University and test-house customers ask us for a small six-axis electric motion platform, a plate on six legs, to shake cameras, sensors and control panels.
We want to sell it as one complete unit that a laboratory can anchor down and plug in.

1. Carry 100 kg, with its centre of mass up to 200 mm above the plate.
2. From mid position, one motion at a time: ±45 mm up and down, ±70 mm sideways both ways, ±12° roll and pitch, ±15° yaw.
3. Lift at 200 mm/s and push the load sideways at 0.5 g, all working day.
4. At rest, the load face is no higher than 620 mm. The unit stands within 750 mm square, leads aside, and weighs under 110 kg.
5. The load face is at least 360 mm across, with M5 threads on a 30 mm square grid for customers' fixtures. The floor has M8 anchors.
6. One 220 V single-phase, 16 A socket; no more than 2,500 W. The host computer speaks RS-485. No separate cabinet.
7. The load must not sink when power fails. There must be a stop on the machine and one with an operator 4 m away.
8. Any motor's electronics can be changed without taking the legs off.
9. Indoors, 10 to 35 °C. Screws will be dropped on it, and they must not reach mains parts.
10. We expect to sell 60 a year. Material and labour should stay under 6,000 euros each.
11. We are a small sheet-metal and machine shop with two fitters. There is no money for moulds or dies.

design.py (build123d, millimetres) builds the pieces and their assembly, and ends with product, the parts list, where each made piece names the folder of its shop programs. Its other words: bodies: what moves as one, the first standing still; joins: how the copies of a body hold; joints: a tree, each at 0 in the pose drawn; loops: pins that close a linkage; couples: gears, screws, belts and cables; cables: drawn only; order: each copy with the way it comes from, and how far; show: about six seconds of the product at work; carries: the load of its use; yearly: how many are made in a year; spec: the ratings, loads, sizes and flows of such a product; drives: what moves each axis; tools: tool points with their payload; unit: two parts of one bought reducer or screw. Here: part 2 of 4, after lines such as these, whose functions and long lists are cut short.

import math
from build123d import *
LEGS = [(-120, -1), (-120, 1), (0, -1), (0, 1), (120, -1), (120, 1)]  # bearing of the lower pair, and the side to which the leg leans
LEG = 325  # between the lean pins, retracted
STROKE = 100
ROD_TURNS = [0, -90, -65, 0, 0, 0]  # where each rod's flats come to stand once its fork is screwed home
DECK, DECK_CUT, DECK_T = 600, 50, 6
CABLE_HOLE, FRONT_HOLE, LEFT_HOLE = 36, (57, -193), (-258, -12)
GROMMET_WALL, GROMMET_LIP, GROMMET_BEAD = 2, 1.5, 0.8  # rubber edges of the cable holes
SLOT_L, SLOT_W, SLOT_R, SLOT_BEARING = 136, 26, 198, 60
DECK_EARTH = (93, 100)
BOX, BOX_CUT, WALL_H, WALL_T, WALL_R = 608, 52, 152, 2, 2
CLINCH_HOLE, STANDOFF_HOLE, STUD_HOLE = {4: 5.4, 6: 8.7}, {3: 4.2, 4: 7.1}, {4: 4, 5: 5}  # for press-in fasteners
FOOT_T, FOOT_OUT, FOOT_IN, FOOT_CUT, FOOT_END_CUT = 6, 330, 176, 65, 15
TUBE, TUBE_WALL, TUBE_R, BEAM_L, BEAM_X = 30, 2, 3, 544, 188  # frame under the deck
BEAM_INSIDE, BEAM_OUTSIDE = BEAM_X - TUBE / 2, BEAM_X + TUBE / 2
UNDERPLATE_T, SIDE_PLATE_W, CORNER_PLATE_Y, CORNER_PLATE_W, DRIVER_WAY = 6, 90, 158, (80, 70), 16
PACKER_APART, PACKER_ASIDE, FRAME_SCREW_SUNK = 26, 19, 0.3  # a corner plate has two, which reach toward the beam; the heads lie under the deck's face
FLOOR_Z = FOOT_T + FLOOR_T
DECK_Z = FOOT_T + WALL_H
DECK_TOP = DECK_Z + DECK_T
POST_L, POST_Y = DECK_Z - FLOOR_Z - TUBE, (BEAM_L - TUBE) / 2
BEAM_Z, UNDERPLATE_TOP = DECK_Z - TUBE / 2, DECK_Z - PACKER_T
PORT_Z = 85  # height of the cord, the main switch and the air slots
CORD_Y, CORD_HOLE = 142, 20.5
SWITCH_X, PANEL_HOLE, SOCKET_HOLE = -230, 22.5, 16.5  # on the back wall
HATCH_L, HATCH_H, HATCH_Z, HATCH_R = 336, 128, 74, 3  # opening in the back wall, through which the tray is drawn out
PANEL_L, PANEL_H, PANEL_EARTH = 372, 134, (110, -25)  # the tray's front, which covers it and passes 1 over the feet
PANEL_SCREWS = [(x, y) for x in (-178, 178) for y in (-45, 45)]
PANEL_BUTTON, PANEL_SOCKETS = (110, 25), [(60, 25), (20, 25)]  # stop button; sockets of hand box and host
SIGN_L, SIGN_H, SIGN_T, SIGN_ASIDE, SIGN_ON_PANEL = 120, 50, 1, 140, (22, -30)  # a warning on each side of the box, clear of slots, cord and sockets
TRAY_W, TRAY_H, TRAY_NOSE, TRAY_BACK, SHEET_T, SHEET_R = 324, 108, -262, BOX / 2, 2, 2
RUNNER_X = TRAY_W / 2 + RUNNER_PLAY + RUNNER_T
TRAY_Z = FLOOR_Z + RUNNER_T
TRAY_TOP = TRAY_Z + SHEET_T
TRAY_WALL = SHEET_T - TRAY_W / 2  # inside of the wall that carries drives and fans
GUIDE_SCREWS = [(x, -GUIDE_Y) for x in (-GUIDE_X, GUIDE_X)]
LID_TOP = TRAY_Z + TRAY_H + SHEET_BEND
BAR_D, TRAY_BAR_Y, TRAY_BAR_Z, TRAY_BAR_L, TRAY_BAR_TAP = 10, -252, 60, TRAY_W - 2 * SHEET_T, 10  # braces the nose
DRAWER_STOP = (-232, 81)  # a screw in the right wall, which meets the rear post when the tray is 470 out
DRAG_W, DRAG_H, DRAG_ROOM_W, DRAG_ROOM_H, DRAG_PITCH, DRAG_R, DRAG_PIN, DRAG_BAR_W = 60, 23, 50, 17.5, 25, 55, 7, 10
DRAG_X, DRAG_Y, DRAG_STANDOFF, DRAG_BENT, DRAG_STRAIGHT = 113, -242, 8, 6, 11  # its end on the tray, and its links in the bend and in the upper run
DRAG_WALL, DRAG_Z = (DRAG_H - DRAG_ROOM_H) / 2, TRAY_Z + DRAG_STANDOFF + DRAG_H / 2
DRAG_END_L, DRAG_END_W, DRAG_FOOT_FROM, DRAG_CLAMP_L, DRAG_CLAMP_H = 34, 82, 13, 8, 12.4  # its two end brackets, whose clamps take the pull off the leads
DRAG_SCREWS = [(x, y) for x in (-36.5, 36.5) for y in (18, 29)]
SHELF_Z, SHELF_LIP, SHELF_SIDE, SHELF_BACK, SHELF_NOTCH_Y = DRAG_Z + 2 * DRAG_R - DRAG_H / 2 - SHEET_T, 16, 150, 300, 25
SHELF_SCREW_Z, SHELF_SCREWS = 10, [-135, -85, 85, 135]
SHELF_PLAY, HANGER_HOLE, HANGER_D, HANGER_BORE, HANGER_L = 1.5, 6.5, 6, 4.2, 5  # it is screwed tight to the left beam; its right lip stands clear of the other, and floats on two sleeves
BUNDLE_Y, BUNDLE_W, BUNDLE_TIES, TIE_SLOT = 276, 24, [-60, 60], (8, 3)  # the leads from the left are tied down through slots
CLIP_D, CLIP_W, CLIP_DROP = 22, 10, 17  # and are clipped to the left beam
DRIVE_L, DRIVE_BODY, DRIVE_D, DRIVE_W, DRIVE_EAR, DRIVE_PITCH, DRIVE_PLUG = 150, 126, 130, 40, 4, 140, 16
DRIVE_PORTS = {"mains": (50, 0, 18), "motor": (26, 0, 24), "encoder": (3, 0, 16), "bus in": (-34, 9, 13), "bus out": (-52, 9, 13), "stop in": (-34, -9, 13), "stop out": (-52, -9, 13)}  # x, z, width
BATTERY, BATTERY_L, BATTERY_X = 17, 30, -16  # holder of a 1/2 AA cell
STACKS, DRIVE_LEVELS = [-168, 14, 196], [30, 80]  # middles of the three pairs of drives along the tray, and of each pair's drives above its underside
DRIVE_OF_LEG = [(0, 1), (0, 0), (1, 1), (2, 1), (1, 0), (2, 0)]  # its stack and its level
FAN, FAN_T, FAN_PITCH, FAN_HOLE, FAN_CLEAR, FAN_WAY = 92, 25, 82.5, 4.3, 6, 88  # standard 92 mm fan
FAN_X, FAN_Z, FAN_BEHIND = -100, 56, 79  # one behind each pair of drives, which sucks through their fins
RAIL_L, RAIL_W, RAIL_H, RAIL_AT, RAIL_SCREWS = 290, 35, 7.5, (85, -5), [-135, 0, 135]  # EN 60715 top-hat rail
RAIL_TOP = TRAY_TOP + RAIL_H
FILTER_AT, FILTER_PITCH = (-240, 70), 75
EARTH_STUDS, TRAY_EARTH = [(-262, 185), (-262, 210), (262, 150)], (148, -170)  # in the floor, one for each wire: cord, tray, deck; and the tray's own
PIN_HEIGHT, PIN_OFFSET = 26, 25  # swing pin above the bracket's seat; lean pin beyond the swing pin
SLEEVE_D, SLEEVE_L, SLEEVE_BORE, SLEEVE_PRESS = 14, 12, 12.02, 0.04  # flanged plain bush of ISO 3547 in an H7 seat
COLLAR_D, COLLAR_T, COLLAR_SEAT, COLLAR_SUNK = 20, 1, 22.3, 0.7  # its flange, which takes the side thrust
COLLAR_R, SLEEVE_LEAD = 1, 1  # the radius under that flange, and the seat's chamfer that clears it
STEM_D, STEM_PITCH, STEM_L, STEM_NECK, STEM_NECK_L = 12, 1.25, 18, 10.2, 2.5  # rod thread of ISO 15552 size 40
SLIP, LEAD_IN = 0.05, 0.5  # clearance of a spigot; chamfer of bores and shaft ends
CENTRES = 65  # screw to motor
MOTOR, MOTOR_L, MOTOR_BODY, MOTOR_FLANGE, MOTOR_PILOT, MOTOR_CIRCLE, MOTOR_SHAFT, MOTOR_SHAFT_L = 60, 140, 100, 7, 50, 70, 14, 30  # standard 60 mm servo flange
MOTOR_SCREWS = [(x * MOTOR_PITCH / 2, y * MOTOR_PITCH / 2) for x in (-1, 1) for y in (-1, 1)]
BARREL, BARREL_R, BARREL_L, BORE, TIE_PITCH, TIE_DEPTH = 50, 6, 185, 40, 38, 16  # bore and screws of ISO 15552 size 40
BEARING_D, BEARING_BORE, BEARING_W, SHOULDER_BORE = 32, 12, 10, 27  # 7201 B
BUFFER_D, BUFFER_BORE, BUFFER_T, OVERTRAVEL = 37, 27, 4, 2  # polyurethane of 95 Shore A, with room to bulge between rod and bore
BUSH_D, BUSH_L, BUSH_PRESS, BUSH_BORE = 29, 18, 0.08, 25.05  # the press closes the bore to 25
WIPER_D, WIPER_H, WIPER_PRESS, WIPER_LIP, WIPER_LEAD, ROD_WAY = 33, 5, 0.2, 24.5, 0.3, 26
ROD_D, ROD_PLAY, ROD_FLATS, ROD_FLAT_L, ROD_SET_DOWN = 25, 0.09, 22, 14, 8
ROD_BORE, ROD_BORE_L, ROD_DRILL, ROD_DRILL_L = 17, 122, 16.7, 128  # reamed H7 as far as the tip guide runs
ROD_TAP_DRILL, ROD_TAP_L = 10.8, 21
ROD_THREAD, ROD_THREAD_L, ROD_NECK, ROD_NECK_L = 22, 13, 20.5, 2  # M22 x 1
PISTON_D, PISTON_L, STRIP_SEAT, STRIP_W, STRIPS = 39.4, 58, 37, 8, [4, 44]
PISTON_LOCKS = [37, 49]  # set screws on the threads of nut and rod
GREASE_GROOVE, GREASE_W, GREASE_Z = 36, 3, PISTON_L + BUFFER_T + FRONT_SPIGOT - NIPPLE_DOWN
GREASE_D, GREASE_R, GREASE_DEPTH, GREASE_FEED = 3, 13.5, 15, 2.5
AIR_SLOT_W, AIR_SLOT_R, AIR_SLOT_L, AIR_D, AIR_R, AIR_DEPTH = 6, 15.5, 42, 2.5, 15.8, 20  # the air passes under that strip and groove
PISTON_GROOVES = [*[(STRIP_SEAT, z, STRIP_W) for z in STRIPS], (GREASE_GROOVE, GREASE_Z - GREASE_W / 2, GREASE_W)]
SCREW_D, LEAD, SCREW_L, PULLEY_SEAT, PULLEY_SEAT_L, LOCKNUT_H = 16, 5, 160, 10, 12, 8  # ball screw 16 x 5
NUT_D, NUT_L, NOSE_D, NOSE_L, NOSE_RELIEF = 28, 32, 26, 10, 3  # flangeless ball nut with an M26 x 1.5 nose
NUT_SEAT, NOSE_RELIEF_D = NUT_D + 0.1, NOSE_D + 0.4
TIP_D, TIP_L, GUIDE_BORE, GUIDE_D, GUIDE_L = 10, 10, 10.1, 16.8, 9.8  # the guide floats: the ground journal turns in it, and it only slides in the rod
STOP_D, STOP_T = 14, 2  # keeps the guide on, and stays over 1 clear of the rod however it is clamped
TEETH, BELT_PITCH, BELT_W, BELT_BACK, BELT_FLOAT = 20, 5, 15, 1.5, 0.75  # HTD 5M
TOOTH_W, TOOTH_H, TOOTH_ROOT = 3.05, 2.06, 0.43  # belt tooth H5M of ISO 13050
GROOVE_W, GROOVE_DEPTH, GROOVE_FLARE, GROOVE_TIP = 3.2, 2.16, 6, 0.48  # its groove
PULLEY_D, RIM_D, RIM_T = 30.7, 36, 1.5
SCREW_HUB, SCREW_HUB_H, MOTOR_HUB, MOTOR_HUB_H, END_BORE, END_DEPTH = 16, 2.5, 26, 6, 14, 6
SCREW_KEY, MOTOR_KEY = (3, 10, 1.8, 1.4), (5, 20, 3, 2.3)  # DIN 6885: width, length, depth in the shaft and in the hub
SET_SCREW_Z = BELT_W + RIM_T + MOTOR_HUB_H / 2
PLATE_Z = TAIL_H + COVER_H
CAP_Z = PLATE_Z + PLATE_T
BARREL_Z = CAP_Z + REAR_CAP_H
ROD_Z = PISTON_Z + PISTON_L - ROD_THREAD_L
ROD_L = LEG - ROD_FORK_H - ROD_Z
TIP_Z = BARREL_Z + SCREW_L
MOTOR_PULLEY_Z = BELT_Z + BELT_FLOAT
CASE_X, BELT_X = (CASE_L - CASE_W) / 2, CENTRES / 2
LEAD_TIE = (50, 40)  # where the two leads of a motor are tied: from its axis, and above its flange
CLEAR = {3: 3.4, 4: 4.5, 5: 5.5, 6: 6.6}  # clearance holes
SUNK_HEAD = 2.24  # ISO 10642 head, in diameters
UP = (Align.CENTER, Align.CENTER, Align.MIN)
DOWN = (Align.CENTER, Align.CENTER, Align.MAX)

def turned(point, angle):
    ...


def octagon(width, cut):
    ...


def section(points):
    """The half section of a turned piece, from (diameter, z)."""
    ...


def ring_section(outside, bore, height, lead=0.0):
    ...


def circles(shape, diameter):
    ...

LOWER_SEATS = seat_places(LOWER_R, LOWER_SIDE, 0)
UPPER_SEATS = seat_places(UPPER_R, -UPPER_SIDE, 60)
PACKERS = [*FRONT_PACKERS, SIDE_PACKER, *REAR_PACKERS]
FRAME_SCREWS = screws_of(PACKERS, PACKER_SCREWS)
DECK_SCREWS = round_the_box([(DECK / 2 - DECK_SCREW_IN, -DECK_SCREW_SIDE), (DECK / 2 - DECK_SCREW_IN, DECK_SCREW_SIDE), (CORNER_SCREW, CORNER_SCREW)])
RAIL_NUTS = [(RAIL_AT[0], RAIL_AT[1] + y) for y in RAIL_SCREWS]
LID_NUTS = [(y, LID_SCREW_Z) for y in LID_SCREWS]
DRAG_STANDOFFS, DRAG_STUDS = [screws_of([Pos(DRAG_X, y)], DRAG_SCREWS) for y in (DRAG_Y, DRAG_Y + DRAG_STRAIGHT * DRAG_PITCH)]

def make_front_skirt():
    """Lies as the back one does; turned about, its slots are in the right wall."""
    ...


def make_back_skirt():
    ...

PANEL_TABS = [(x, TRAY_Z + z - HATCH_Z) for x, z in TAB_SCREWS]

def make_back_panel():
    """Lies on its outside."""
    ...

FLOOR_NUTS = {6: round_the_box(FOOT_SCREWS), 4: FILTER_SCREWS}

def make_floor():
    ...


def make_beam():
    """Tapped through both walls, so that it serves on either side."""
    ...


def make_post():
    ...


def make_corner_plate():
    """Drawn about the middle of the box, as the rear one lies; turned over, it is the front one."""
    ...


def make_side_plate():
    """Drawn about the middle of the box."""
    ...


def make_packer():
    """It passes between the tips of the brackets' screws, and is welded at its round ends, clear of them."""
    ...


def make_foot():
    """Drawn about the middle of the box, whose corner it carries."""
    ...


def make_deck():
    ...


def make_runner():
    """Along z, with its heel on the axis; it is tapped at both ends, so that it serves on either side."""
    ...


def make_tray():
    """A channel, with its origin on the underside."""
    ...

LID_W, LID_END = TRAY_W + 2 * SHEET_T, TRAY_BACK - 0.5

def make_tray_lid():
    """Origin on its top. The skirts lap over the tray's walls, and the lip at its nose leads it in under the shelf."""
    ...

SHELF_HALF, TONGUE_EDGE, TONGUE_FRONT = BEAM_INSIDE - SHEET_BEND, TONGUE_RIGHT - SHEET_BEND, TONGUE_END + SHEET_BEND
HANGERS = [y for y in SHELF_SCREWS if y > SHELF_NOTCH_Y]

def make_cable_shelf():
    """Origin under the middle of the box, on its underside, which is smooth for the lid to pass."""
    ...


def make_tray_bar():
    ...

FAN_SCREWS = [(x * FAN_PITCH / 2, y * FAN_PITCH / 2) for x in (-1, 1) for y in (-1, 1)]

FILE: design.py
def make_rod_bush():
    with BuildPart() as bush:
        revolve(ring_section(BUSH_D + BUSH_PRESS, BUSH_BORE, BUSH_L, LEAD_IN), Axis.Z)
        chamfer(circles(bush, BUSH_BORE).sort_by(Axis.Z)[0], LEAD_IN)
    return bush.part


def make_buffer():
    with BuildPart() as buffer:
        revolve(ring_section(BUFFER_D, BUFFER_BORE, BUFFER_T), Axis.Z)
    return buffer.part


PISTON_HOLES = [(GREASE_D, GREASE_DEPTH, Plane((0, GREASE_R, PISTON_L), z_dir=(0, 0, -1))), (GREASE_FEED, GREASE_GROOVE / 2 - GREASE_R, Plane((0, GREASE_GROOVE / 2, GREASE_Z), z_dir=(0, -1, 0))),
                (AIR_D, AIR_DEPTH, Plane((AIR_R, 0, PISTON_L), z_dir=(0, 0, -1)))]  # diameter, depth and mouth


def make_piston():
    nose_end = NUT_L + NOSE_L
    with BuildPart() as piston:
        revolve(ring_section(PISTON_D, ROD_THREAD, PISTON_L, LEAD_IN), Axis.Z)
        revolve(section([(0, 0), (NUT_SEAT + 2 * LEAD_IN, 0), (NUT_SEAT, LEAD_IN), (NUT_SEAT, NUT_L), (NOSE_D, NUT_L), (NOSE_D, nose_end), (NOSE_RELIEF_D, nose_end),
                         (NOSE_RELIEF_D, nose_end + NOSE_RELIEF), (0, nose_end + NOSE_RELIEF)]), Axis.Z, mode=Mode.SUBTRACT)
        for seat, z, width in PISTON_GROOVES:
            revolve(section([(seat, z), (BORE, z), (BORE, z + width), (seat, z + width)]), Axis.Z, mode=Mode.SUBTRACT)
        with BuildSketch(Plane.YZ.offset(AIR_SLOT_R)):
            SlotOverall(2 * AIR_SLOT_L, AIR_SLOT_W, rotation=90)
        extrude(amount=BORE / 2, mode=Mode.SUBTRACT)
        for d, depth, mouth in PISTON_HOLES:
            with Locations(mouth):
                Cylinder(d / 2, depth, align=UP, mode=Mode.SUBTRACT)
                with Locations((0, 0, depth)):
                    Cone(d / 2, 0, 0.3 * d, align=UP, mode=Mode.SUBTRACT)  # the drill's point
        with Locations(Plane.YZ.offset(-PISTON_D / 2)), Locations([(0, z) for z in PISTON_LOCKS]):
            Hole(4 / 2, 10)  # M4
    return piston.part


def make_rod():
    size = ROD_D - ROD_PLAY  # before its chrome
    with BuildPart() as rod:
        revolve(section([(0, 0), (ROD_THREAD - 1.6, 0), (ROD_THREAD, 0.8), (ROD_THREAD, ROD_THREAD_L - ROD_NECK_L), (ROD_NECK, ROD_THREAD_L - ROD_NECK_L), (ROD_NECK, ROD_THREAD_L),
                         (size, ROD_THREAD_L), (size, ROD_L - LEAD_IN), (size - 2 * LEAD_IN, ROD_L), (0, ROD_L)]), Axis.Z)
        Hole(ROD_DRILL / 2, ROD_DRILL_L)
        Hole(ROD_BORE / 2, ROD_BORE_L)
        chamfer(circles(rod, ROD_BORE).sort_by(Axis.Z)[0], LEAD_IN)
        with Locations((0, 0, ROD_L)):
            Hole(STEM_D / 2, ROD_TAP_L)  # M12 x 1.25
            Hole(ROD_TAP_DRILL / 2, ROD_TAP_L + 4)
            with PolarLocations(ROD_FLATS / 2, 2):
                Box(5, ROD_D, ROD_FLAT_L, align=(Align.MIN, Align.CENTER, Align.MAX), mode=Mode.SUBTRACT)
        with Locations(Plane.YZ.offset(ROD_FLATS / 2)), Locations((0, ROD_L - ROD_SET_DOWN)):
            Hole(5 / 2, 8)  # M5
    return rod.part


def make_tip_guide():
    with BuildPart() as guide:
        revolve(ring_section(GUIDE_D, GUIDE_BORE, GUIDE_L, LEAD_IN), Axis.Z)
    return guide.part


def make_tip_stop():
    with BuildPart() as stop:
        revolve(ring_section(STOP_D, CLEAR[5], STOP_T), Axis.Z)
    return stop.part


# ================================================================ bought: fasteners
def hexagon(flats, z=0.0):
    with BuildSketch(Plane.XY.offset(z)) as sketch:
        RegularPolygon(flats / 2, 6, major_radius=False)
    return sketch.sketch


def socket_screw(d, length, head, key, depth):
    """head: its outline as (diameter, z), from the shank to the top."""
    top = head[-1][1]
    with BuildPart() as screw:
        revolve(section([(0, -length), (0.8 * d, -length), (d, 0.1 * d - length), *head, (0, top)]), Axis.Z)
        extrude(hexagon(key, top), -depth, mode=Mode.SUBTRACT)
    return screw.part


def make_cap_screw(d, length):
    head, key = {3: (5.5, 2.5), 4: (7, 3), 5: (8.5, 4), 6: (10, 5)}[d]
    return socket_screw(d, length, [(d, 0), (head, 0), (head, 0.9 * d), (0.9 * head, d)], key, 0.55 * d)


def make_sunk_screw(d, length):
    head = SUNK_HEAD * d
    return socket_screw(d, length, [(d, (d - head) / 2), (head, 0)], {4: 2.5, 5: 3, 6: 4}[d], 0.44 * d)


def make_button_screw(d, length):
    head = 1.9 * d
    return socket_screw(d, length, [(d, 0), (head, 0), (head, 0.08 * d), (0.75 * head, 0.4 * d), (0.45 * head, 0.55 * d)], {4: 2.5, 5: 3}[d], 0.33 * d)


def make_set_screw(d, length):
    return socket_screw(d, length, [(d, 0)], d / 2, 0.39 * length)


def make_fan_screw():
    with BuildPart() as screw:
        revolve(section([(0, -13), (1.1, -13), (5.5, -8.6), (5.5, 0), (10.4, 0), (10.4, 2.6), (7, 4.6), (0, 4.6)]), Axis.Z)
        with Locations((0, 0, 4.6)), PolarLocations(0, 2, angular_range=180):
            Box(5.6, 1.1, 5, mode=Mode.SUBTRACT)
    return screw.part


def make_nut(d, flats, height):
    with BuildPart() as nut:
        extrude(hexagon(flats), height)
        revolve(ring_section(1.16 * flats, d, height, min(0.07 * flats, height / 4)), Axis.Z, mode=Mode.INTERSECT)
    return nut.part


def make_lock_nut(d):
    flats, height, collar, crown, top = {4: (7, 3.2, 6.6, 5.6, 5), 5: (8, 4.7, 7.5, 6.4, 6.2), 8: (13, 6.8, 12.2, 10.4, 9.2)}[d]
    with BuildPart() as nut:
        add(make_nut(d, flats, height))
        revolve(section([(d, height), (collar, height), (crown, top), (d, top)]), Axis.Z)
    return nut.part


def make_ring(outside, bore, height, lead=0.0):
    """Washers, shims, sleeves, standoffs and ring nuts; also wear strips, closed at their cut"""
    with BuildPart() as ring:
        revolve(ring_section(outside, bore, height, lead), Axis.Z)
    return ring.part


def make_clinch_nut(d):
    body, height = {4: (7.9, 2), 6: (11, 4)}[d]
    with BuildPart() as nut:
        revolve(section([(d, -0.9), (CLINCH_HOLE[d], -0.9), (CLINCH_HOLE[d], 0), (body, 0), (body, height), (d, height)]), Axis.Z)
    return nut.part


def make_stud(d, length):
    with BuildPart() as stud:
        revolve(section([(0, 0), (d, 0), (d, length - 0.12 * d), (0.76 * d, length), (0, length)]), Axis.Z)
    return stud.part


def make_earth_lug():
    with BuildPart() as lug:
        Cylinder(5, 1, align=UP)
        with Locations((4, 0, 0)):
            Box(6, 5, 1, align=(Align.MIN, Align.CENTER, Align.MIN))
        with Locations((9, 0, 0)):
            Box(9, 6, 6, align=(Align.MIN, Align.CENTER, Align.MIN))
        Hole(5.3 / 2)
    return lug.part


def make_grommet(length, width):
    """For a round or oblong hole; origin on the deck's top. Its bead snaps out under the deck."""
    def outline(z, more):
        with BuildSketch(Plane.XY.offset(z)) as sketch:
            if length > width:
                SlotOverall(length + 2 * more, width + 2 * more)
            else:
                Circle(width / 2 + more)
        return sketch.sketch

    with BuildPart() as grommet:
        extrude(outline(0, GROMMET_WALL), GROMMET_LIP)
        extrude(outline(0, 0), -DECK_T)
        extrude(outline(-DECK_T, GROMMET_BEAD), -GROMMET_LIP, taper=40)
        extrude(outline(0, -GROMMET_WALL), 2 * DECK_T, both=True, mode=Mode.SUBTRACT)
    return grommet.part


def make_guide_screw():
    """Origin under the shoulder."""
    with BuildPart() as screw:
        revolve(section([(0, -7), (4, -7), (5, -6.5), (5, 0), (7, 0), (7, 2.5), (11, 2.5), (11, 4.7), (10, 5.2), (0, 5.2)]), Axis.Z)
        with Locations((0, 0, 5.2)):
            Box(12, 1.2, 2.6, mode=Mode.SUBTRACT)
    return screw.part


def key_outline(key, radius):
    """A parallel key along z, seen from outside at that radius on +x."""
    with BuildSketch(Plane.YZ.offset(radius)) as outline:
        SlotOverall(key[1], key[0], rotation=90)
    return outline.sketch


def make_key(key):
    with BuildPart() as bar:
        extrude(key_outline(key, 0), key[0])
    return bar.part


# ================================================================ bought: drive train
MOTOR_KEY_Z, SCREW_KEY_Z = -16, PLATE_Z - PULLEY_SEAT_L / 2
MOTOR_COLLAR = MOTOR_PULLEY_Z + BELT_W + RIM_T + MOTOR_HUB_H - CAP_Z
ROTOR = [(17, 10), (30, 10), (30, 85), (12, 85), (12, 125), (0, 125)]
POWER_OUTLET, ENCODER_OUTLET = (34, 11, 70, 94), (22, 9, 108, 128)  # width, how far it stands out, from and to
FLUTE_W, FLUTE_Z, FLUTES, COVER_EDGE = 6, MOTOR_BODY + 4, (52, 32), 1  # the encoder cover's screws lie at the foot of four flutes


def motor_outline(width, cut, scallop):
    """A square whose corners are cut off and hollowed, so that a key reaches the flange screws."""
    with BuildSketch() as outline:
        Polygon(*octagon(width, cut), align=None)
        fillet(outline.vertices(), 2)
        with Locations(MOTOR_SCREWS):
            Circle(scallop, mode=Mode.SUBTRACT)
    return outline.sketch


def make_motor_case():
    """Origin on the flange's face; the leads leave on +y."""
    with BuildPart() as motor:
        with BuildSketch():
            RectangleRounded(MOTOR, MOTOR, 4)
            with Locations(MOTOR_SCREWS):
                Circle(CLEAR[5] / 2, mode=Mode.SUBTRACT)
        extrude(amount=MOTOR_FLANGE)
        Cylinder(MOTOR_PILOT / 2, 3, align=DOWN)
        for width, cut, scallop, start, end in ((MOTOR - 1, 10, 5.5, MOTOR_FLANGE, MOTOR_BODY - 6), (MOTOR, 10, 5, MOTOR_BODY - 6, MOTOR_BODY),
                                                (MOTOR - 2, 12, 5, MOTOR_BODY, MOTOR_L)):  # stator, end shield, encoder cover
            extrude(Pos(0, 0, start) * motor_outline(width, cut, scallop), end - start)
        chamfer(motor.edges().group_by(Axis.Z)[-1], COVER_EDGE)
        with PolarLocations((MOTOR - 1) / 2, 4), Locations([(0, y, MOTOR_FLANGE) for y in (-15, 15)]):
            Box(1, 1.2, MOTOR_BODY - 6 - MOTOR_FLANGE, align=UP, mode=Mode.SUBTRACT)  # lines of the stator's extrusion
        for width, out, start, end in (POWER_OUTLET, ENCODER_OUTLET):
            with BuildSketch(Plane.YZ):
                Polygon((MOTOR / 2 - 2, start), (MOTOR / 2 + out, start), (MOTOR / 2 + out, end - 5), (MOTOR / 2 + out - 4, end), (MOTOR / 2 - 2, end), align=None)
            extrude(amount=width / 2, both=True)
        with BuildSketch(Plane.XY.offset(FLUTE_Z)), GridLocations(FLUTES[0] + FLUTE_W, FLUTES[1], 2, 2):
            SlotCenterToCenter(FLUTE_W, FLUTE_W)
        extrude(amount=MOTOR_L, mode=Mode.SUBTRACT)
        with Locations((0, 0, FLUTE_Z)), GridLocations(*FLUTES, 2, 2):
            Cylinder(2.5, 2.5, align=UP)
        with Locations([(0, MOTOR / 2 + ENCODER_OUTLET[1], ENCODER_OUTLET[2] + z) for z in (3, 12)]):
            Box(MOTOR, 2, 1.5, mode=Mode.SUBTRACT)  # ribs of the encoder's outlet
        with Locations(Location((0, MOTOR / 2 + POWER_OUTLET[1], POWER_OUTLET[2] + 10), (-90, 0, 0))), GridLocations(POWER_OUTLET[0] - 8, 0, 2, 1):
            Hole(2.5, 1.5)  # screws of the power outlet
        revolve(section([(0, -3), (17.1, -3), (17.1, 9.95), (31, 9.95), (31, 85.05), (12.1, 85.05), (12.1, 126), (0, 126)]), Axis.Z, mode=Mode.SUBTRACT)
    return motor.part


def make_motor_rotor():
    shaft = MOTOR_SHAFT - 0.01
    with BuildPart() as rotor:
        revolve(section([(0, -MOTOR_SHAFT_L), (shaft - 1, -MOTOR_SHAFT_L), (shaft, LEAD_IN - MOTOR_SHAFT_L), (shaft, MOTOR_COLLAR), (17, MOTOR_COLLAR), *ROTOR]), Axis.Z)
        extrude(Pos(0, 0, MOTOR_KEY_Z) * key_outline(MOTOR_KEY, MOTOR_SHAFT / 2 - MOTOR_KEY[2]), 5, mode=Mode.SUBTRACT)
    return rotor.part


def tooth_outline(width, flare):
    """A round tip at the origin, which points to -x, and flanks that open by flare."""
    flank = [turned((x, width / 2), flare) for x in (0, width / 2)]
    with BuildSketch() as tooth:
        Circle(width / 2)
        Polygon(*[(corner.X, -corner.Y) for corner in flank], *[(corner.X, corner.Y) for corner in reversed(flank)], align=None)
    return tooth.sketch


def pulley_teeth(length):
    groove = tooth_outline(GROOVE_W, GROOVE_FLARE)
    with BuildPart() as teeth:
        with BuildSketch():
            Circle(PULLEY_D / 2)
            with PolarLocations((PULLEY_D + GROOVE_W) / 2 - GROOVE_DEPTH, TEETH):
                add(groove, mode=Mode.SUBTRACT)
        extrude(amount=length)
        fillet(teeth.edges().filter_by(Axis.Z).filter_by(lambda edge: math.hypot(edge.center().X, edge.center().Y) > PULLEY_D / 2 - 0.01), GROOVE_TIP)
    return teeth.part


def keyed_bore(bore, key):
    with BuildSketch() as hole:
        Circle(bore / 2)
        Rectangle(bore / 2 + key[3], key[0], align=(Align.MIN, Align.CENTER))
    return hole.sketch


def make_screw_pulley():
    """Flange below, teeth above it."""
    length = RIM_T + BELT_W + SCREW_HUB_H
    with BuildPart() as pulley:
        Cylinder(RIM_D / 2, RIM_T, align=UP)
        add(pulley_teeth(RIM_T + BELT_W))
        Cylinder(SCREW_HUB / 2, length, align=UP)
        extrude(keyed_bore(PULLEY_SEAT, SCREW_KEY), length, mode=Mode.SUBTRACT)
        Hole(END_BORE / 2, END_DEPTH)
    return pulley.part


def make_motor_pulley():
    """Teeth below, flange and hub above them."""
    length = BELT_W + RIM_T + MOTOR_HUB_H
    with BuildPart() as pulley:
        add(pulley_teeth(BELT_W))
        with Locations((0, 0, BELT_W)):
            Cylinder(RIM_D / 2, RIM_T, align=UP)
        Cylinder(MOTOR_HUB / 2, length, align=UP)
        extrude(keyed_bore(MOTOR_SHAFT, MOTOR_KEY), length, mode=Mode.SUBTRACT)
        with Locations(Plane.XZ.offset(MOTOR_HUB / 2)), Locations((0, SET_SCREW_Z)):
            Hole(4 / 2, 8)  # M4
    return pulley.part


def make_belt():
    land, root, tip = PULLEY_D / 2, TOOTH_H - TOOTH_W / 2, tooth_outline(TOOTH_W, 0)
    runs = [Pos(x, 0) * Rot(0, 0, side) for x in range(BELT_PITCH, CENTRES, BELT_PITCH) for side in (-90, 90)]
    turns = [Pos(x, 0) * Rot(0, 0, start + k * 360 / TEETH) for x, start in ((0, 90), (CENTRES, -90)) for k in range(TEETH // 2 + 1)]
    with BuildSketch() as tooth:
        add(tip)
        with Locations((root, 0)):
            Rectangle(BELT_BACK / 2, TOOTH_W + 3 * TOOTH_ROOT, align=(Align.MIN, Align.CENTER))
        fillet(tooth.vertices().sort_by_distance((root, 0))[:4].filter_by(lambda corner: abs(corner.X - root) < 0.01), TOOTH_ROOT)
    with BuildPart() as belt:
        with BuildSketch():
            with Locations((BELT_X, 0)):
                SlotCenterToCenter(CENTRES, 2 * (land + BELT_BACK))
                SlotCenterToCenter(CENTRES, 2 * land, mode=Mode.SUBTRACT)
            with Locations([spot * Pos(land - root, 0) for spot in runs + turns]):
                add(tooth.sketch)
        extrude(amount=BELT_W)
    return belt.part


SCREW_END_Z = PLATE_Z - PULLEY_SEAT_L


def make_ball_screw():
    """Origin on the lower lean pin. Pulley seat, M12 x 1, bearing journal, ball track, tip journal."""
    seat, tip = PULLEY_SEAT - 0.01, TIP_Z + TIP_L
    with BuildPart() as screw:
        revolve(section([(0, SCREW_END_Z), (seat - 1, SCREW_END_Z), (seat, SCREW_END_Z + LEAD_IN), (seat, PLATE_Z), (BEARING_BORE, PLATE_Z), (BEARING_BORE, BARREL_Z), (SCREW_D, BARREL_Z),
                         (SCREW_D, TIP_Z), (TIP_D, TIP_Z), (TIP_D, tip - LEAD_IN), (TIP_D - 1, tip), (0, tip)]), Axis.Z)
        extrude(Pos(0, 0, SCREW_KEY_Z) * key_outline(SCREW_KEY, PULLEY_SEAT / 2 - SCREW_KEY[2]), 5, mode=Mode.SUBTRACT)
        with Locations((0, 0, SCREW_END_Z)):
            Hole(4 / 2, 12)
        with Locations((0, 0, tip)):
            Hole(5 / 2, 13)
    return screw.part


def make_ball_nut():
    bore = SCREW_D + 0.1
    with BuildPart() as nut:
        revolve(section([(bore, 0), (NUT_D, 0), (NUT_D, NUT_L), (NOSE_D, NUT_L), (NOSE_D, NUT_L + NOSE_L - 1), (NOSE_D - 2, NUT_L + NOSE_L), (bore, NUT_L + NOSE_L)]), Axis.Z)
        with PolarLocations(11, 2):
            Hole(1.5, 4)  # for a pin spanner
        for k in range(3):
            with Locations(Rot(0, 0, 120 * k) * Location((NUT_D / 2, 0, 10 + 6 * k), (0, 90, 0))):
                Hole(3.5, 1.2)  # ball return inserts
    return nut.part


def make_bearing_inner():
    return make_ring(20, BEARING_BORE, BEARING_W)


def make_bearing_outer():
    """With its balls and seals."""
    with BuildPart() as ring:
        revolve(section([(20.1, 0.5), (26.5, 0.5), (26.5, 0), (BEARING_D, 0), (BEARING_D, BEARING_W), (26.5, BEARING_W), (26.5, BEARING_W - 0.5), (20.1, BEARING_W - 0.5)]), Axis.Z)
    return ring.part


def make_locknut():
    with BuildPart() as nut:
        add(make_nut(BEARING_BORE, 17, 6))
        revolve(ring_section(17, BEARING_BORE, LOCKNUT_H), Axis.Z)
    return nut.part


def make_pivot_bush():
    """Origin under its flange."""
    end, size = COLLAR_T - SLEEVE_L, SLEEVE_D + SLEEVE_PRESS
    with BuildPart() as bush:
        revolve(section([(SLEEVE_BORE, end), (size - 0.6, end), (size, end + 0.6), (size, 0), (COLLAR_D, 0), (COLLAR_D, COLLAR_T), (SLEEVE_BORE + 1, COLLAR_T),
                         (SLEEVE_BORE, COLLAR_T - 0.5)]), Axis.Z)
        fillet(circles(bush, size).sort_by(Axis.Z)[-1], COLLAR_R)
    return bush.part


def make_o_ring():
    with BuildPart() as ring:
        Torus((37.5 + 1.5) / 2, 1.5 / 2)
    return ring.part


def make_wiper():
    with BuildPart() as wiper:
        revolve(section([(27, 0), (WIPER_D + WIPER_PRESS, 0), (WIPER_D + WIPER_PRESS, WIPER_H), (28.5, WIPER_H), (26, WIPER_H + 1.5), (WIPER_LIP, WIPER_H + 1.5), (27, 3)]), Axis.Z)
    return wiper.part


def make_grease_nipple():
    with BuildPart() as nipple:
        extrude(hexagon(9), 3)
        revolve(section([(0, -4.5), (6, -4.5), (6, 3), (4.4, 4.5), (4.4, 5.5), (6.5, 6.5), (6.5, 7.5), (4, 9.5), (0, 9.5)]), Axis.Z)
        Hole(0.9)
    return nipple.part


def make_breather():
    with BuildPart() as breather:
        extrude(hexagon(8), 3.5)
        Cylinder(5 / 2, 4, align=DOWN)
        Hole(1.2)
    return breather.part


# ================================================================ bought: electrics
def make_servo_drive():
    """Lies on its side: origin in the middle of its back, plugs toward +y. The fans draw the air along x, through its fins."""
    with BuildPart() as drive:
        Box(DRIVE_L, DRIVE_EAR, DRIVE_W, align=(Align.CENTER, Align.MIN, Align.CENTER))
        Box(DRIVE_BODY, DRIVE_D, DRIVE_W, align=(Align.CENTER, Align.MIN, Align.CENTER))
        with Locations((0, FAN_X - TRAY_WALL, DRIVE_W / 2)), GridLocations(0, 9, 1, 10):
            Box(DRIVE_BODY, 6, 24, mode=Mode.SUBTRACT)  # fins
        with Locations((0, 95, -DRIVE_W / 2)), GridLocations(18, 0, 6, 1):
            Box(4, 40, 2, mode=Mode.SUBTRACT)  # vents
        for x, z, width in DRIVE_PORTS.values():
            with Locations((x, DRIVE_D, z)):
                Box(width, DRIVE_PLUG, 13, align=(Align.CENTER, Align.MIN, Align.CENTER))
        with Locations((BATTERY_X, DRIVE_D, 0)):
            Box(BATTERY, BATTERY, BATTERY_L, mode=Mode.SUBTRACT)
        with Locations(Plane.XZ), GridLocations(DRIVE_PITCH, 0, 2, 1):
            Hole(CLEAR[4] / 2)
    return drive.part


def make_encoder_battery():
    """The cell in its case, which plugs into the drive's front."""
    with BuildPart() as battery:
        Box(BATTERY, BATTERY, BATTERY_L)
        fillet(battery.edges().filter_by(Axis.Z).group_by(Axis.Y)[-1], 4)
    return battery.part


def make_rail():
    with BuildPart() as rail:
        with BuildSketch(Plane.YZ):
            half = [(13.5, 0), (13.5, RAIL_H - 1), (RAIL_W / 2, RAIL_H - 1), (RAIL_W / 2, RAIL_H), (12.5, RAIL_H), (12.5, 1)]
            Polygon(*half, *[(-y, z) for y, z in reversed(half)], align=None)
        extrude(amount=RAIL_L / 2, both=True)
        with Locations([(x, 0) for x in RAIL_SCREWS]):
            Hole(CLEAR[4] / 2)
    return rail.part


BREAKER, SUPPLY, RELAY, CONTACTOR, TERMINAL = (36, 82, 44, 68), (70, 90, 32, 52), (36, 90, 44, 63), (36, 84, 44, 60), (70, 76, 34, 42)  # width, length, shoulder, height

def make_rail_unit(size, poles):
    """A case that clips on the rail: origin on the rail's top, with a terminal screw for each pole on both shoulders."""
    width, length, shoulder, height = size
    with BuildPart() as unit:
        with BuildSketch(Plane.YZ):
            half = [(RAIL_W / 2, 0), (RAIL_W / 2, -1), (RAIL_W / 2 - 2, -1), (RAIL_W / 2 - 2, -5), (length / 2, -5), (length / 2, shoulder), (22.5, shoulder), (22.5, height)]
            Polygon(*half, *[(-y, z) for y, z in reversed(half)], align=None)
        extrude(amount=width / 2, both=True)
        with Locations((0, 0, shoulder)), GridLocations(width / poles, length - 16, poles, 2):
            Hole(2.2, 4)
        with Locations((0, 0, height)):
            Box(width - 8, 14, 3, align=UP)  # handle or window
    return unit.part


FILTER = (50, 60, 30)


def make_line_filter():
    with BuildPart() as can:
        Box(*FILTER, align=UP)
        fillet(can.edges().filter_by(Axis.Z), 4)
        with BuildSketch():
            SlotCenterToCenter(FILTER_PITCH, 12, rotation=90)
            with GridLocations(0, FILTER_PITCH, 1, 2):
                Circle(CLEAR[4] / 2, mode=Mode.SUBTRACT)
        extrude(amount=1)
        with Locations((14, 0, 20)):
            Box(14, FILTER[1] + 20, 10)  # insulated terminals
    return can.part


def make_fan():
    with BuildPart() as fan:
        with BuildSketch():
            RectangleRounded(FAN, FAN, 4)
            Circle(FAN_WAY / 2, mode=Mode.SUBTRACT)
            Circle(17)
            with PolarLocations(0, 4, 45):
                Rectangle(FAN / 2, 3, align=(Align.MIN, Align.CENTER))
            with Locations(FAN_SCREWS):
                Circle(FAN_HOLE / 2, mode=Mode.SUBTRACT)
        extrude(amount=FAN_T)
    return fan.part


SWITCH_DEPTH, SOCKET_DEPTH, PANEL_THREAD, SWITCH_LUG = 40, 16, 22, (3, 12.7, 1.8)
MUSHROOM = [(18, 5), (18, 16), (40, 18), (40, 23), (30, 27), (0, 28)]


def make_panel_switch(head):
    """A 22 mm panel switch: origin on the wall's outside, with its lug in the key notch on +y. head: its outline."""
    with BuildPart() as switch:
        revolve(section([(0, -SWITCH_DEPTH), (20, -SWITCH_DEPTH), (20, -14), (PANEL_THREAD, -14), (PANEL_THREAD, 0), (29, 0), (29, 5), *head]), Axis.Z)
        Box(*SWITCH_LUG, align=(Align.CENTER, Align.MIN, Align.MAX))
    return switch.part


def make_stop_button():
    return make_panel_switch(MUSHROOM)


def make_main_switch():
    with BuildPart() as switch:
        add(make_panel_switch([(24, 8), (0, 8)]))
        Box(7, 24, 20, align=UP)
    return switch.part


def make_panel_socket(poles):
    with BuildPart() as socket:
        revolve(section([(0, -SOCKET_DEPTH), (12, -SOCKET_DEPTH), (12, -11), (16, -11), (16, 0), (19, 0), (19, 2), (16, 2), (16, 8), (13, 8), (13, 0), (0, 0)]), Axis.Z)
        with PolarLocations(3.5, poles, 45):
            Cylinder(0.6, 6, align=UP)
    return socket.part


STOP_PLUG_L = 40


def make_stop_plug():
    """Origin as its socket's."""
    with BuildPart() as plug:
        revolve(section([(16, 2), (18.5, 2), (18.5, 12), (15, 12), (15, 30), (10, STOP_PLUG_L), (0, STOP_PLUG_L), (0, 8), (16, 8)]), Axis.Z)
    return plug.part


STATION_L, STATION_W, STATION_H, STATION_PITCH, STATION_GLAND = 106, 68, 53, 44, 20


def make_stop_station():
    """A hand box for the operator's place, with a stop and a reset button; its lead leaves on -x."""
    with BuildPart() as station:
        Box(STATION_L, STATION_W, STATION_H, align=UP)
        fillet(station.edges().filter_by(Axis.Z), 6)
        with Locations((0, 0, STATION_H)):
            with GridLocations(STATION_PITCH, 0, 2, 1):
                Cylinder(29 / 2, 5, align=UP)
            with Locations((-STATION_PITCH / 2, 0)):
                Cylinder(PANEL_THREAD / 2, 10, align=UP)  # reset
        with Locations(Location((-STATION_L / 2, 0, STATION_H / 2), (0, -90, 0))):
            Cylinder(8, STATION_GLAND, align=UP)
    return station.part


def make_station_knob():
    with BuildPart() as knob:
        revolve(section([(0, 5), *MUSHROOM]), Axis.Z)
    return knob.part


def make_warning_sign():
    """Origin in the middle of its glued back."""
    with BuildPart() as sign:
        with BuildSketch():
            RectangleRounded(SIGN_L, SIGN_H, 3)
        extrude(amount=SIGN_T)
    return sign.part


CORD_D, GLAND_OUT = 10, 32


def make_cord_gland():
    """With a saddle that two screws draw down on the cord."""
    with BuildPart() as gland:
        extrude(hexagon(24), 5)
        revolve(section([(0, -10), (20, -10), (20, 5), (22, 5), (22, 20), (16, 22), (16, GLAND_OUT), (0, GLAND_OUT)]), Axis.Z)
        with Locations((0, 0, GLAND_OUT - 4)):
            Box(28, 7, 8)
            with Locations(Plane.XZ), GridLocations(21, 0, 2, 1):
                Cylinder(2.8, 12)
        Hole(CORD_D / 2 + 0.1)
    return gland.part


WALL_PLUG_R = 18


def make_wall_plug():
    with BuildPart() as plug:
        revolve(section([(0, 0), (14, 0), (16, 18), (2 * WALL_PLUG_R, 30), (2 * WALL_PLUG_R, 50), (0, 50)]), Axis.Z)
        with PolarLocations(9, 3):
            Box(2, 7, 68, align=UP)
    return plug.part


POWER_PLUG, ENCODER_PLUG, HOOD_L = (14, 12, 42), (18, 12, 24), 26  # width, height, length


def make_inline_plug(size):
    """Along +z from the origin."""
    width, height, length = size
    with BuildPart() as plug:
        Box(width - 2, height - 2, length, align=UP)
        with Locations((0, 0, length * 0.3)):
            Box(width, height, length * 0.45, align=UP)
        with Locations((0, height / 2, length * 0.2)):
            Box(4, 5, length * 0.4, align=UP)
    return plug.part


def make_plug_hood():
    with BuildPart() as hood:
        with BuildSketch(Plane.XZ):
            Polygon((-5, -HOOD_L), (5, -HOOD_L), (5, -18), (9, -13), (9, 0), (-9, 0), (-9, -13), (-5, -18), align=None)
        extrude(amount=ENCODER_PLUG[1] / 2, both=True)
        with Locations((0, ENCODER_PLUG[1] / 2, -7)), GridLocations(8, 0, 2, 1):
            Box(4, 2, 9, mode=Mode.SUBTRACT)
    return hood.part


POWER_D, ENCODER_D, PAIR = 6, 5, 6  # the motor's two leads, and how far their middles lie apart


def make_cable_tie():
    with BuildPart() as tie:
        with BuildSketch():
            SlotCenterToCenter(PAIR, POWER_D + 2.4)
            SlotCenterToCenter(PAIR, POWER_D + 0.4, mode=Mode.SUBTRACT)
        extrude(amount=2, both=True)
        with Locations((0, POWER_D / 2 + 3, 0)):
            Box(6, 5, 6)
    return tie.part


def make_shelf_tie():
    """Origin under the shelf; the leads run along x."""
    height = SHEET_T + PAIR + POWER_D + 0.4
    with BuildPart() as tie:
        with BuildSketch(Plane.YZ), Locations((0, height / 2)):
            RectangleRounded(BUNDLE_W + 1, height + 2, 1.4)
            RectangleRounded(BUNDLE_W - 1, height, 0.4, mode=Mode.SUBTRACT)
        extrude(amount=2, both=True)
        with Locations((0, -BUNDLE_W / 2, height / 2 + SHEET_T)):
            Box(6, 5, 6, align=(Align.CENTER, Align.MAX, Align.CENTER))
    return tie.part


def make_lead_clip():
    """Origin under its screw; the leads run along x."""
    with BuildPart() as clip:
        with BuildSketch(Plane.YZ):
            Polygon((CLIP_W / 2, 0), (CLIP_W / 2, 2), (-CLIP_DROP, 2), (-CLIP_DROP, 0), align=None)
            with Locations((-CLIP_DROP, CLIP_D / 2 + 1)):
                Circle(CLIP_D / 2 + 1)
                Circle(CLIP_D / 2, mode=Mode.SUBTRACT)
        extrude(amount=CLIP_W / 2, both=True)
        Hole(CLEAR[4] / 2)
    return clip.part


def drag_pins():
    """The chain's pins as (y, z), from its end on the tray round the bend to its end on the shelf."""
    turn = 180 / (DRAG_BENT + 1)
    corner = Vector(-DRAG_R * math.tan(math.radians(turn / 2)), -DRAG_R)
    bend = [turned(tuple(corner), -k * turn) - corner for k in range(DRAG_BENT + 1)]
    return bend + [bend[-1] + Vector(k * DRAG_PITCH, 0) for k in range(1, DRAG_STRAIGHT + 1)]


DRAG_PINS, DRAG_LAP = drag_pins(), (DRAG_W + DRAG_ROOM_W) / 4


def make_drag_chain():
    """Origin on its first pin."""
    links = [Location((a + b) / 2, math.degrees(math.atan2((b - a).Y, (b - a).X))) for a, b in zip(DRAG_PINS, DRAG_PINS[1:])]
    with BuildPart() as chain:
        with BuildSketch(Plane.YZ.offset(DRAG_W / 2)):
            SlotArc(Wire.make_polygon([*DRAG_PINS[:DRAG_BENT + 1], DRAG_PINS[-1]], close=False), DRAG_H)
            with Locations(DRAG_PINS):
                Circle(DRAG_PIN / 2, mode=Mode.SUBTRACT)
        extrude(amount=(DRAG_ROOM_W - DRAG_W) / 2)
        with BuildSketch(Plane.YZ.offset(DRAG_LAP)), Locations(DRAG_PINS[0], DRAG_PINS[-1]):
            Circle(DRAG_H / 2 + 0.5)
        extrude(amount=DRAG_W, mode=Mode.SUBTRACT)
        mirror(about=Plane.YZ)
        with BuildSketch(Plane.YZ), Locations(links), GridLocations(0, DRAG_H - DRAG_WALL, 1, 2):
            Rectangle(DRAG_BAR_W, DRAG_WALL)
        extrude(amount=DRAG_ROOM_W / 2, both=True)
    return chain.part


def make_chain_bracket():
    """Origin on its pins, which snap into the chain's last link."""
    with BuildPart() as bracket:
        with BuildSketch(Plane.YZ.offset(DRAG_W / 2)):
            Circle(DRAG_H / 2)
            Rectangle(DRAG_END_L, DRAG_H, align=(Align.MIN, Align.CENTER))
        extrude(amount=DRAG_LAP + 0.2 - DRAG_W / 2)
        with Locations(Plane.YZ.offset(DRAG_W / 2)):
            Cylinder(DRAG_PIN / 2 - 0.1, (DRAG_W - DRAG_ROOM_W) / 2, align=DOWN)
        mirror(about=Plane.YZ)
        with Locations((0, DRAG_END_L, -DRAG_H / 2)):
            Box(DRAG_END_W, DRAG_END_L - DRAG_FOOT_FROM, DRAG_WALL, align=(Align.CENTER, Align.MAX, Align.MIN))
            Box(DRAG_W, DRAG_CLAMP_L, DRAG_H, align=(Align.CENTER, Align.MAX, Align.MIN))
        Box(DRAG_ROOM_W, 2 * DRAG_END_L, DRAG_CLAMP_H, mode=Mode.SUBTRACT)
        with Locations(DRAG_SCREWS):
            Hole(CLEAR[4] / 2)
    return bracket.part


# ================================================================ kinematics
class Chain:
    """One leg between its seat on the deck and its seat under the plate, which lies at plate."""

    def __init__(self, k, plate):
        self.lean = LEGS[k][1]
        self.lower = Pos(0, 0, DECK_TOP) * LOWER_SEATS[k]
        self.upper = plate * UPPER_SEATS[k] * Rot(180, 0, 0)
        self.foot, self.head = [(seat * Pos(0, 0, PIN_HEIGHT)).position for seat in (self.lower, self.upper)]
        self.foot_pin, self.head_pin = self.lower.x_axis.direction, self.upper.x_axis.direction
        self.way = (self.head - self.foot).normalized()
        for _ in range(8):  # each link lines up with the leg, as far as its swing pin lets it
            self.foot_link, self.head_link = [(self.way - pin * self.way.dot(pin)).normalized() for pin in (self.foot_pin, self.head_pin)]
            self.tail, self.eye = self.foot + self.foot_link * PIN_OFFSET, self.head - self.head_link * PIN_OFFSET
            self.way = (self.eye - self.tail).normalized()
        self.length = (self.eye - self.tail).length
        self.tail_pin, self.eye_pin = [self.way.cross(pin).normalized() for pin in (self.foot_pin, self.head_pin)]
        self.barrel, self.rod = [Plane(self.tail, pin.cross(self.way), self.way).location for pin in (self.tail_pin, self.eye_pin)]
        self.links = [Plane(self.foot, self.foot_pin, self.foot_link).location, Plane(self.head, self.head_pin, -self.head_link).location]


def plate_height(length):
    """Height of the level plate's underside when all legs have that length."""
    z = DECK_TOP + length
    for _ in range(12):
        z += length - Chain(0, Pos(0, 0, z)).length
    return z


TOP_Z, MID_Z = plate_height(LEG), plate_height(LEG + STROKE / 2)
CHAINS = [Chain(k, Pos(0, 0, TOP_Z)) for k in range(6)]


def pose(surge=0, sway=0, heave=0, roll=0, pitch=0, yaw=0):
    """The six strokes that put the plate there, from its middle position."""
    plate = Location((surge, sway, MID_Z + heave), (roll, pitch, yaw))
    return {f"leg {k + 1}.slide": round(Chain(k, plate).length - LEG, 1) for k in range(6)}


# ================================================================ places
def spots(frames, *places):
    return [frame * place for frame in frames for place in places]


def at(points, z, flip=False):
    return [Location((x, y, z), (180 * flip, 0, 0)) for x, y in points]


def facing(origin, way):
    return Plane(origin, z_dir=way).location


def lying(origin, way):
    """Along way, with y as nearly up as it can be."""
    side = Vector(0, 0, 1).cross(Vector(way))
    return Plane(origin, side if side.length > 1e-6 else (1, 0, 0), way).location


FLIP, OUT = Rot(180, 0, 0), Rot(0, 90, 0)
ABOVE, BELOW, LEFT, RIGHT, BEHIND, BEFORE = (0, 0, 1), (0, 0, -1), (-1, 0, 0), (1, 0, 0), (0, 1, 0), (0, -1, 0)
BARRELS, RODS = [c.barrel for c in CHAINS], [c.rod for c in CHAINS]
MOTORS = [c.barrel * Location((CENTRES, 0, CAP_Z), (0, 0, 90 - 90 * c.lean)) for c in CHAINS]
ROTORS = spots(BARRELS, Pos(CENTRES, 0, CAP_Z))
ROD_TUBES = [c.rod * Location((0, 0, ROD_Z), (0, 0, turn)) for c, turn in zip(CHAINS, ROD_TURNS)]
BRACKETS = [c.lower for c in CHAINS] + [c.upper for c in CHAINS]
LINKS = [c.links[end] for end in (0, 1) for c in CHAINS]
# Each joint's swing pin has its head outward, and its lean pin has its head toward the neighbouring leg.
PINS = [link * place for link, c in zip(LINKS, CHAINS + CHAINS) for place in (OUT, Location((0, 0, PIN_OFFSET), (90 * c.lean, 0, 0)))]
BORE_ENDS = spots(PINS, Pos(), FLIP)
RUNNERS = [Rot(0, 0, turn) * Location((-RUNNER_X, 0, FLOOR_Z), (90, 0, 0)) for turn in (0, 180)]
DRIVES = [Location((TRAY_WALL, STACKS[stack], TRAY_Z + DRIVE_LEVELS[level]), (0, 0, -90)) for stack, level in DRIVE_OF_LEG]
FANS = [Location((FAN_X, stack + FAN_BEHIND, TRAY_Z + FAN_Z), (-90, 0, 0)) for stack in STACKS]
CORD_PORT, SWITCH_PORT = facing((-BOX / 2, CORD_Y, PORT_Z), LEFT), lying((SWITCH_X, BOX / 2, PORT_Z), BEHIND)
PANEL = Location((0, BOX / 2 + WALL_T, HATCH_Z), (90, 0, 0))
STOP_PORT, STATION_PORT, HOST_PORT = [lying((PANEL * Pos(spot)).position, BEHIND) for spot in (PANEL_BUTTON, *PANEL_SOCKETS)]
BEHIND_WALL = Pos(0, 0, -WALL_T) * FLIP
EARTHS = [*[Location((x, y, FLOOR_Z), (0, 0, 180 * (x > 0))) for x, y in EARTH_STUDS], PANEL * Pos(*PANEL_EARTH, WALL_T), Location((*TRAY_EARTH, TRAY_TOP), (0, 0, 90)),
          Pos(*DECK_EARTH, DECK_Z) * FLIP]
WALL_PLUG = lying((-570, -50, WALL_PLUG_R), (-3, -4, 0))
STATION = Pos(190, 365, 0)  # laid down behind the base
SIGNS = [lying(spot, way) for spot, way in (((0, -BOX / 2, PORT_Z), BEFORE), ((-BOX / 2, -SIGN_ASIDE, PORT_Z), LEFT), ((BOX / 2, SIGN_ASIDE, PORT_Z), RIGHT),
                                            ((PANEL * Pos(SIGN_ON_PANEL)).position, BEHIND))]


def on_walls(points, x, ways, inward=False):
    """Places (y, z) of the tray, so far from its middle toward each of ways."""
    return [facing(Vector(way) * x + Vector(0, y, TRAY_Z + z), Vector(way) * (-1 if inward else 1)) for way in ways for y, z in points]


def on_rail(y):
    return Location((RAIL_AT[0], y, RAIL_TOP), (0, 0, 90))


# In the chain each motor's two leads lie one above the other, and so do mains and earth; the seven pairs lie side by side
LOOM, LOOM_PITCH = [3, 2, 5, 4, 1, 6, "supply"], 7
LOOM_AT = {leads: DRAG_X + (k - (len(LOOM) - 1) / 2) * LOOM_PITCH for k, leads in enumerate(LOOM)}
DRAG_ENDS = [Pos(DRAG_X, DRAG_Y + pin.X, DRAG_Z + pin.Y) for pin in (DRAG_PINS[0], DRAG_PINS[-1])]
SHELF_SEATS = [facing((SHEET_T - BEAM_INSIDE, y, SHELF_Z + SHELF_SCREW_Z), RIGHT) for y in SHELF_SCREWS]
HANGER_SEATS = [facing((BEAM_INSIDE, y, SHELF_Z + SHELF_SCREW_Z), LEFT) for y in HANGERS]
CLIP = lying((-BEAM_OUTSIDE, SHELF_SCREWS[-1], SHELF_Z + SHELF_SCREW_Z), LEFT)
ON_DECK, ON_SHELF, PAST_BEAM = DECK_TOP + POWER_PLUG[1] / 2, SHELF_Z + SHEET_T + (PAIR + POWER_D) / 2, BEAM_L / 2 + 14


def from_left(leads):
    """The corners of a pair's way through the clip, round the end of the left beam and along the back of the shelf."""
    out = LOOM_AT[leads] - LOOM_AT[6]
    x, y, z = (CLIP * Pos(0, -CLIP_DROP, CLIP_D / 2 + 1 + out)).position
    return [(x, y - 40, z), (x, y + 30, z), (x - 10, y + 80, ON_SHELF), (x - 10, PAST_BEAM + out, ON_SHELF), (-SHELF_HALF + 20, PAST_BEAM + out, ON_SHELF),
            (BUNDLE_TIES[0] - 30, BUNDLE_Y + out, ON_SHELF), (LOOM_AT[leads], BUNDLE_Y + out, ON_SHELF)]


# Each motor's leads: the corners of their way from the motor to the inline plugs, where those lie and point, and the corners on to the chain.
# They slide in their grommet. The plugs of legs 1 and 6 hang in a slack loop, outside the runner, and are drawn up through it; those of leg 2 lie on the shelf under the deck's middle hole.
PLUG_APART, PLUG_ASIDE = 17, 18
HANG_X, HANG_Y = LEFT_HOLE[0] + PLUG_APART / 2, LEFT_HOLE[1]
LEAD_WAYS = [
    ([(-268, -112, 236), (-272, -62, 216), (-258, -18, 226), (-258, -18, 148)], (HANG_X, HANG_Y - PLUG_ASIDE, 84), BELOW,
     [(HANG_X, HANG_Y - PLUG_ASIDE, 18), (-192, HANG_Y - PLUG_ASIDE, 18), (-192, 40, 18), *from_left(1)]),
    ([(30, -242, 226), (56, -218, 206), (50, -195, 194), (50, -195, ON_SHELF), (-36, -100, ON_SHELF)], (-36, -20, ON_SHELF), BEHIND,
     [(-36, 152, ON_SHELF), (LOOM_AT[2], 152, ON_SHELF)]),
    ([(190, -128, 202), (166, -147, 187)], (124, -172, ON_DECK + 8), (-3, -1.6, 0),
     [(64, -191, ON_DECK + 9), (64, -191, ON_SHELF), (64, 30, ON_SHELF), (48, 90, ON_SHELF), (48, 144, ON_SHELF), (LOOM_AT[3], 144, ON_SHELF)]),
    ([(270, 160, 218), (272, 200, 186)], (200, 205, ON_DECK + 12), LEFT, [(122, 205, ON_DECK + 14), (62, 193, ON_DECK + 14), (62, 193, ON_SHELF), (LOOM_AT[4], 193, ON_SHELF)]),
    ([(-10, 292, 238), (-20, 258, 196)], (46, 242, ON_DECK + 20), (3, -0.7, 0), [(112, 226, ON_DECK + 28), (92, 176, ON_DECK + 32), (92, 176, ON_SHELF), (LOOM_AT[5], 138, ON_SHELF)]),
    ([(-256, 110, 240), (-254, 46, 208), (-258, -6, 208), (-258, -6, 150)], (HANG_X, HANG_Y, 94), BELOW,
     [(HANG_X, HANG_Y, 30), (-203, HANG_Y, 30), (-203, 40, 30), *from_left(6)]),
]
PLUGS = [lying(place, way) for _, place, way, _ in LEAD_WAYS]
MOTOR_TIES = spots(MOTORS, Location((0, *LEAD_TIE), (15, 0, 0)))
LOOP_TIES = [lying((Vector(way[0]) + Vector(way[1])) / 2, Vector(way[1]) - Vector(way[0])) for way, *_ in LEAD_WAYS]
HOLE_TIE = lying(Vector(LEAD_WAYS[0][0][2]) - Vector(0, 0, 30), BELOW)  # a further one on leg 1's leads, over the left hole
MARKER_D, MARKER_L = 9, 8  # sleeves on the power leads of legs 3 and 4, next to their plugs
MARKERS = [lying((75, -186, 176.5), (-5, -1, -2)) * Pos(0, 0, -MARKER_L / 2), PLUGS[3] * Pos(-PLUG_APART / 2, 0, -MARKER_L - 1)]

if __name__ == "__main__":

    def put(piece, places):
        return [place * piece for place in places]

    m4_nut, m6_nut, panel_nut = make_clinch_nut(4), make_clinch_nut(6), make_ring(29, PANEL_THREAD, 6, 1)
    sheet_screw, m6x20 = make_button_screw(4, 6), make_cap_screw(6, 20)
    assembly = Compound(children=[
        Pos(0, 0, FOOT_T) * make_floor(),  # Floor-1
        Location((0, 0, FOOT_T), (0, 0, 180)) * make_front_skirt(),  # Front skirt-1
        Pos(0, 0, FOOT_T) * make_back_skirt(),  # Back skirt-1
        *put(make_post(), at([(x, y) for x in (-BEAM_X, BEAM_X) for y in (-POST_Y, POST_Y)], FLOOR_Z)),  # Post
        *put(make_beam(), [Location((x, BEAM_L / 2, BEAM_Z), (90, 0, 0)) for x in (-BEAM_X, BEAM_X)]),  # Beam
        *put(make_corner_plate(), [Pos(0, 0, UNDERPLATE_TOP) * FLIP, Pos(0, 0, UNDERPLATE_TOP - UNDERPLATE_T)]),  # Corner plate
        Pos(0, 0, UNDERPLATE_TOP - UNDERPLATE_T) * make_side_plate(),  # Side plate-1
        *put(make_packer(), spots(PACKERS, Pos(0, 0, UNDERPLATE_TOP))),  # Packer
        *put(make_runner(), RUNNERS),  # Runner
        *put(m6_nut, at(DECK_SCREWS, DECK_Z - WALL_T, True)),  # Rim nut
        *put(m6_nut, at(FLOOR_NUTS[6], FLOOR_Z)),  # Foot nut
        *put(m4_nut, at(FLOOR_NUTS[4], FOOT_T, True)),  # Filter nut
        *put(m4_nut, spots([PANEL], *at(PANEL_SCREWS, 2 * WALL_T))),  # Panel nut
        PANEL * make_back_panel(),  # Back panel-1
        *put(sheet_screw, spots([PANEL], *at(PANEL_SCREWS, 0, True))),  # Panel screw
        *put(make_foot(), [Rot(0, 0, 90 * k) for k in range(4)]),  # Foot
        *put(make_sunk_screw(6, 16), at(FLOOR_NUTS[6], 0, True)),  # Foot screw
        Pos(0, 0, DECK_Z) * make_deck(),  # Deck-1
        *put(make_sunk_screw(6, 12), at(DECK_SCREWS, DECK_TOP)),  # Deck screw
        *put(make_sunk_screw(6, 16), at(FRAME_SCREWS, DECK_TOP - FRAME_SCREW_SUNK)),  # Frame screw
        *put(make_grommet(CABLE_HOLE, CABLE_HOLE), at([FRONT_HOLE, LEFT_HOLE], DECK_TOP)),  # Grommet
        Rot(0, 0, SLOT_BEARING) * Location((SLOT_R, 0, DECK_TOP), (0, 0, 90)) * make_grommet(SLOT_L, SLOT_W),  # Slot grommet-1
        *put(make_stud(5, 16), [*at(EARTH_STUDS, FOOT_T), PANEL * Pos(PANEL_EARTH), Pos(*TRAY_EARTH, TRAY_Z)]),  # Earth stud
        Pos(*DECK_EARTH, DECK_TOP) * make_sunk_screw(5, 16),  # Earth screw-1
        *put(make_earth_lug(), EARTHS),  # Earth lug
        *put(make_lock_nut(5), spots(EARTHS, Pos(0, 0, 1))),  # Earth nut
        *put(make_guide_screw(), at(GUIDE_SCREWS, TRAY_Z)),  # Guide screw
        Pos(0, 0, TRAY_Z) * make_tray(),  # Tray-1
        *put(m4_nut, at(RAIL_NUTS, TRAY_Z, True) + spots([PANEL], *at(PANEL_TABS, WALL_T + SHEET_T)) + on_walls(LID_NUTS, -TRAY_WALL, (LEFT, RIGHT), inward=True)),  # Tray nut
        *put(sheet_screw, spots([PANEL], *at(PANEL_TABS, 0, True))),  # Tray screw
        Pos(0, 0, LID_TOP) * make_tray_lid(),  # Tray lid-1
        *put(sheet_screw, on_walls(LID_NUTS, LID_W / 2, (LEFT, RIGHT))),  # Lid screw
        Pos(TRAY_WALL, TRAY_BAR_Y, TRAY_Z + TRAY_BAR_Z) * OUT * make_tray_bar(),  # Tray bar-1
        *put(make_button_screw(4, 10), on_walls([(TRAY_BAR_Y, TRAY_BAR_Z)], TRAY_W / 2, (LEFT, RIGHT))),  # Tray bar screw
        on_walls([DRAWER_STOP], TRAY_W / 2, [RIGHT])[0] * m6_nut,  # Drawer stop nut-1
        on_walls([DRAWER_STOP], -TRAY_WALL, [RIGHT], inward=True)[0] * m6x20,  # Drawer stop screw-1
        Pos(0, 0, SHELF_Z) * make_cable_shelf(),  # Cable shelf-1
        *put(sheet_screw, SHELF_SEATS),  # Shelf screw
        *put(make_ring(HANGER_D, HANGER_BORE, HANGER_L), HANGER_SEATS),  # Hanger sleeve
        *put(make_button_screw(4, 10), spots(HANGER_SEATS, Pos(0, 0, HANGER_L))),  # Hanger screw
        *put(make_shelf_tie(), at([(x, BUNDLE_Y) for x in BUNDLE_TIES], SHELF_Z)),  # Shelf tie
        CLIP * make_lead_clip(),  # Lead clip-1
        CLIP * Pos(0, 0, 2) * sheet_screw,  # Clip screw-1
        DRAG_ENDS[0] * make_drag_chain(),  # Drag chain-1
        *put(make_chain_bracket(), DRAG_ENDS),  # Chain bracket
        *put(make_ring(STANDOFF_HOLE[4], 4, DRAG_STANDOFF), at(DRAG_STANDOFFS, TRAY_Z)),  # Chain standoff
        *put(make_button_screw(4, 10), at(DRAG_STANDOFFS, TRAY_Z + DRAG_STANDOFF + DRAG_WALL)),  # Chain screw
        *put(make_stud(4, 10), at(DRAG_STUDS, SHELF_Z)),  # Chain stud
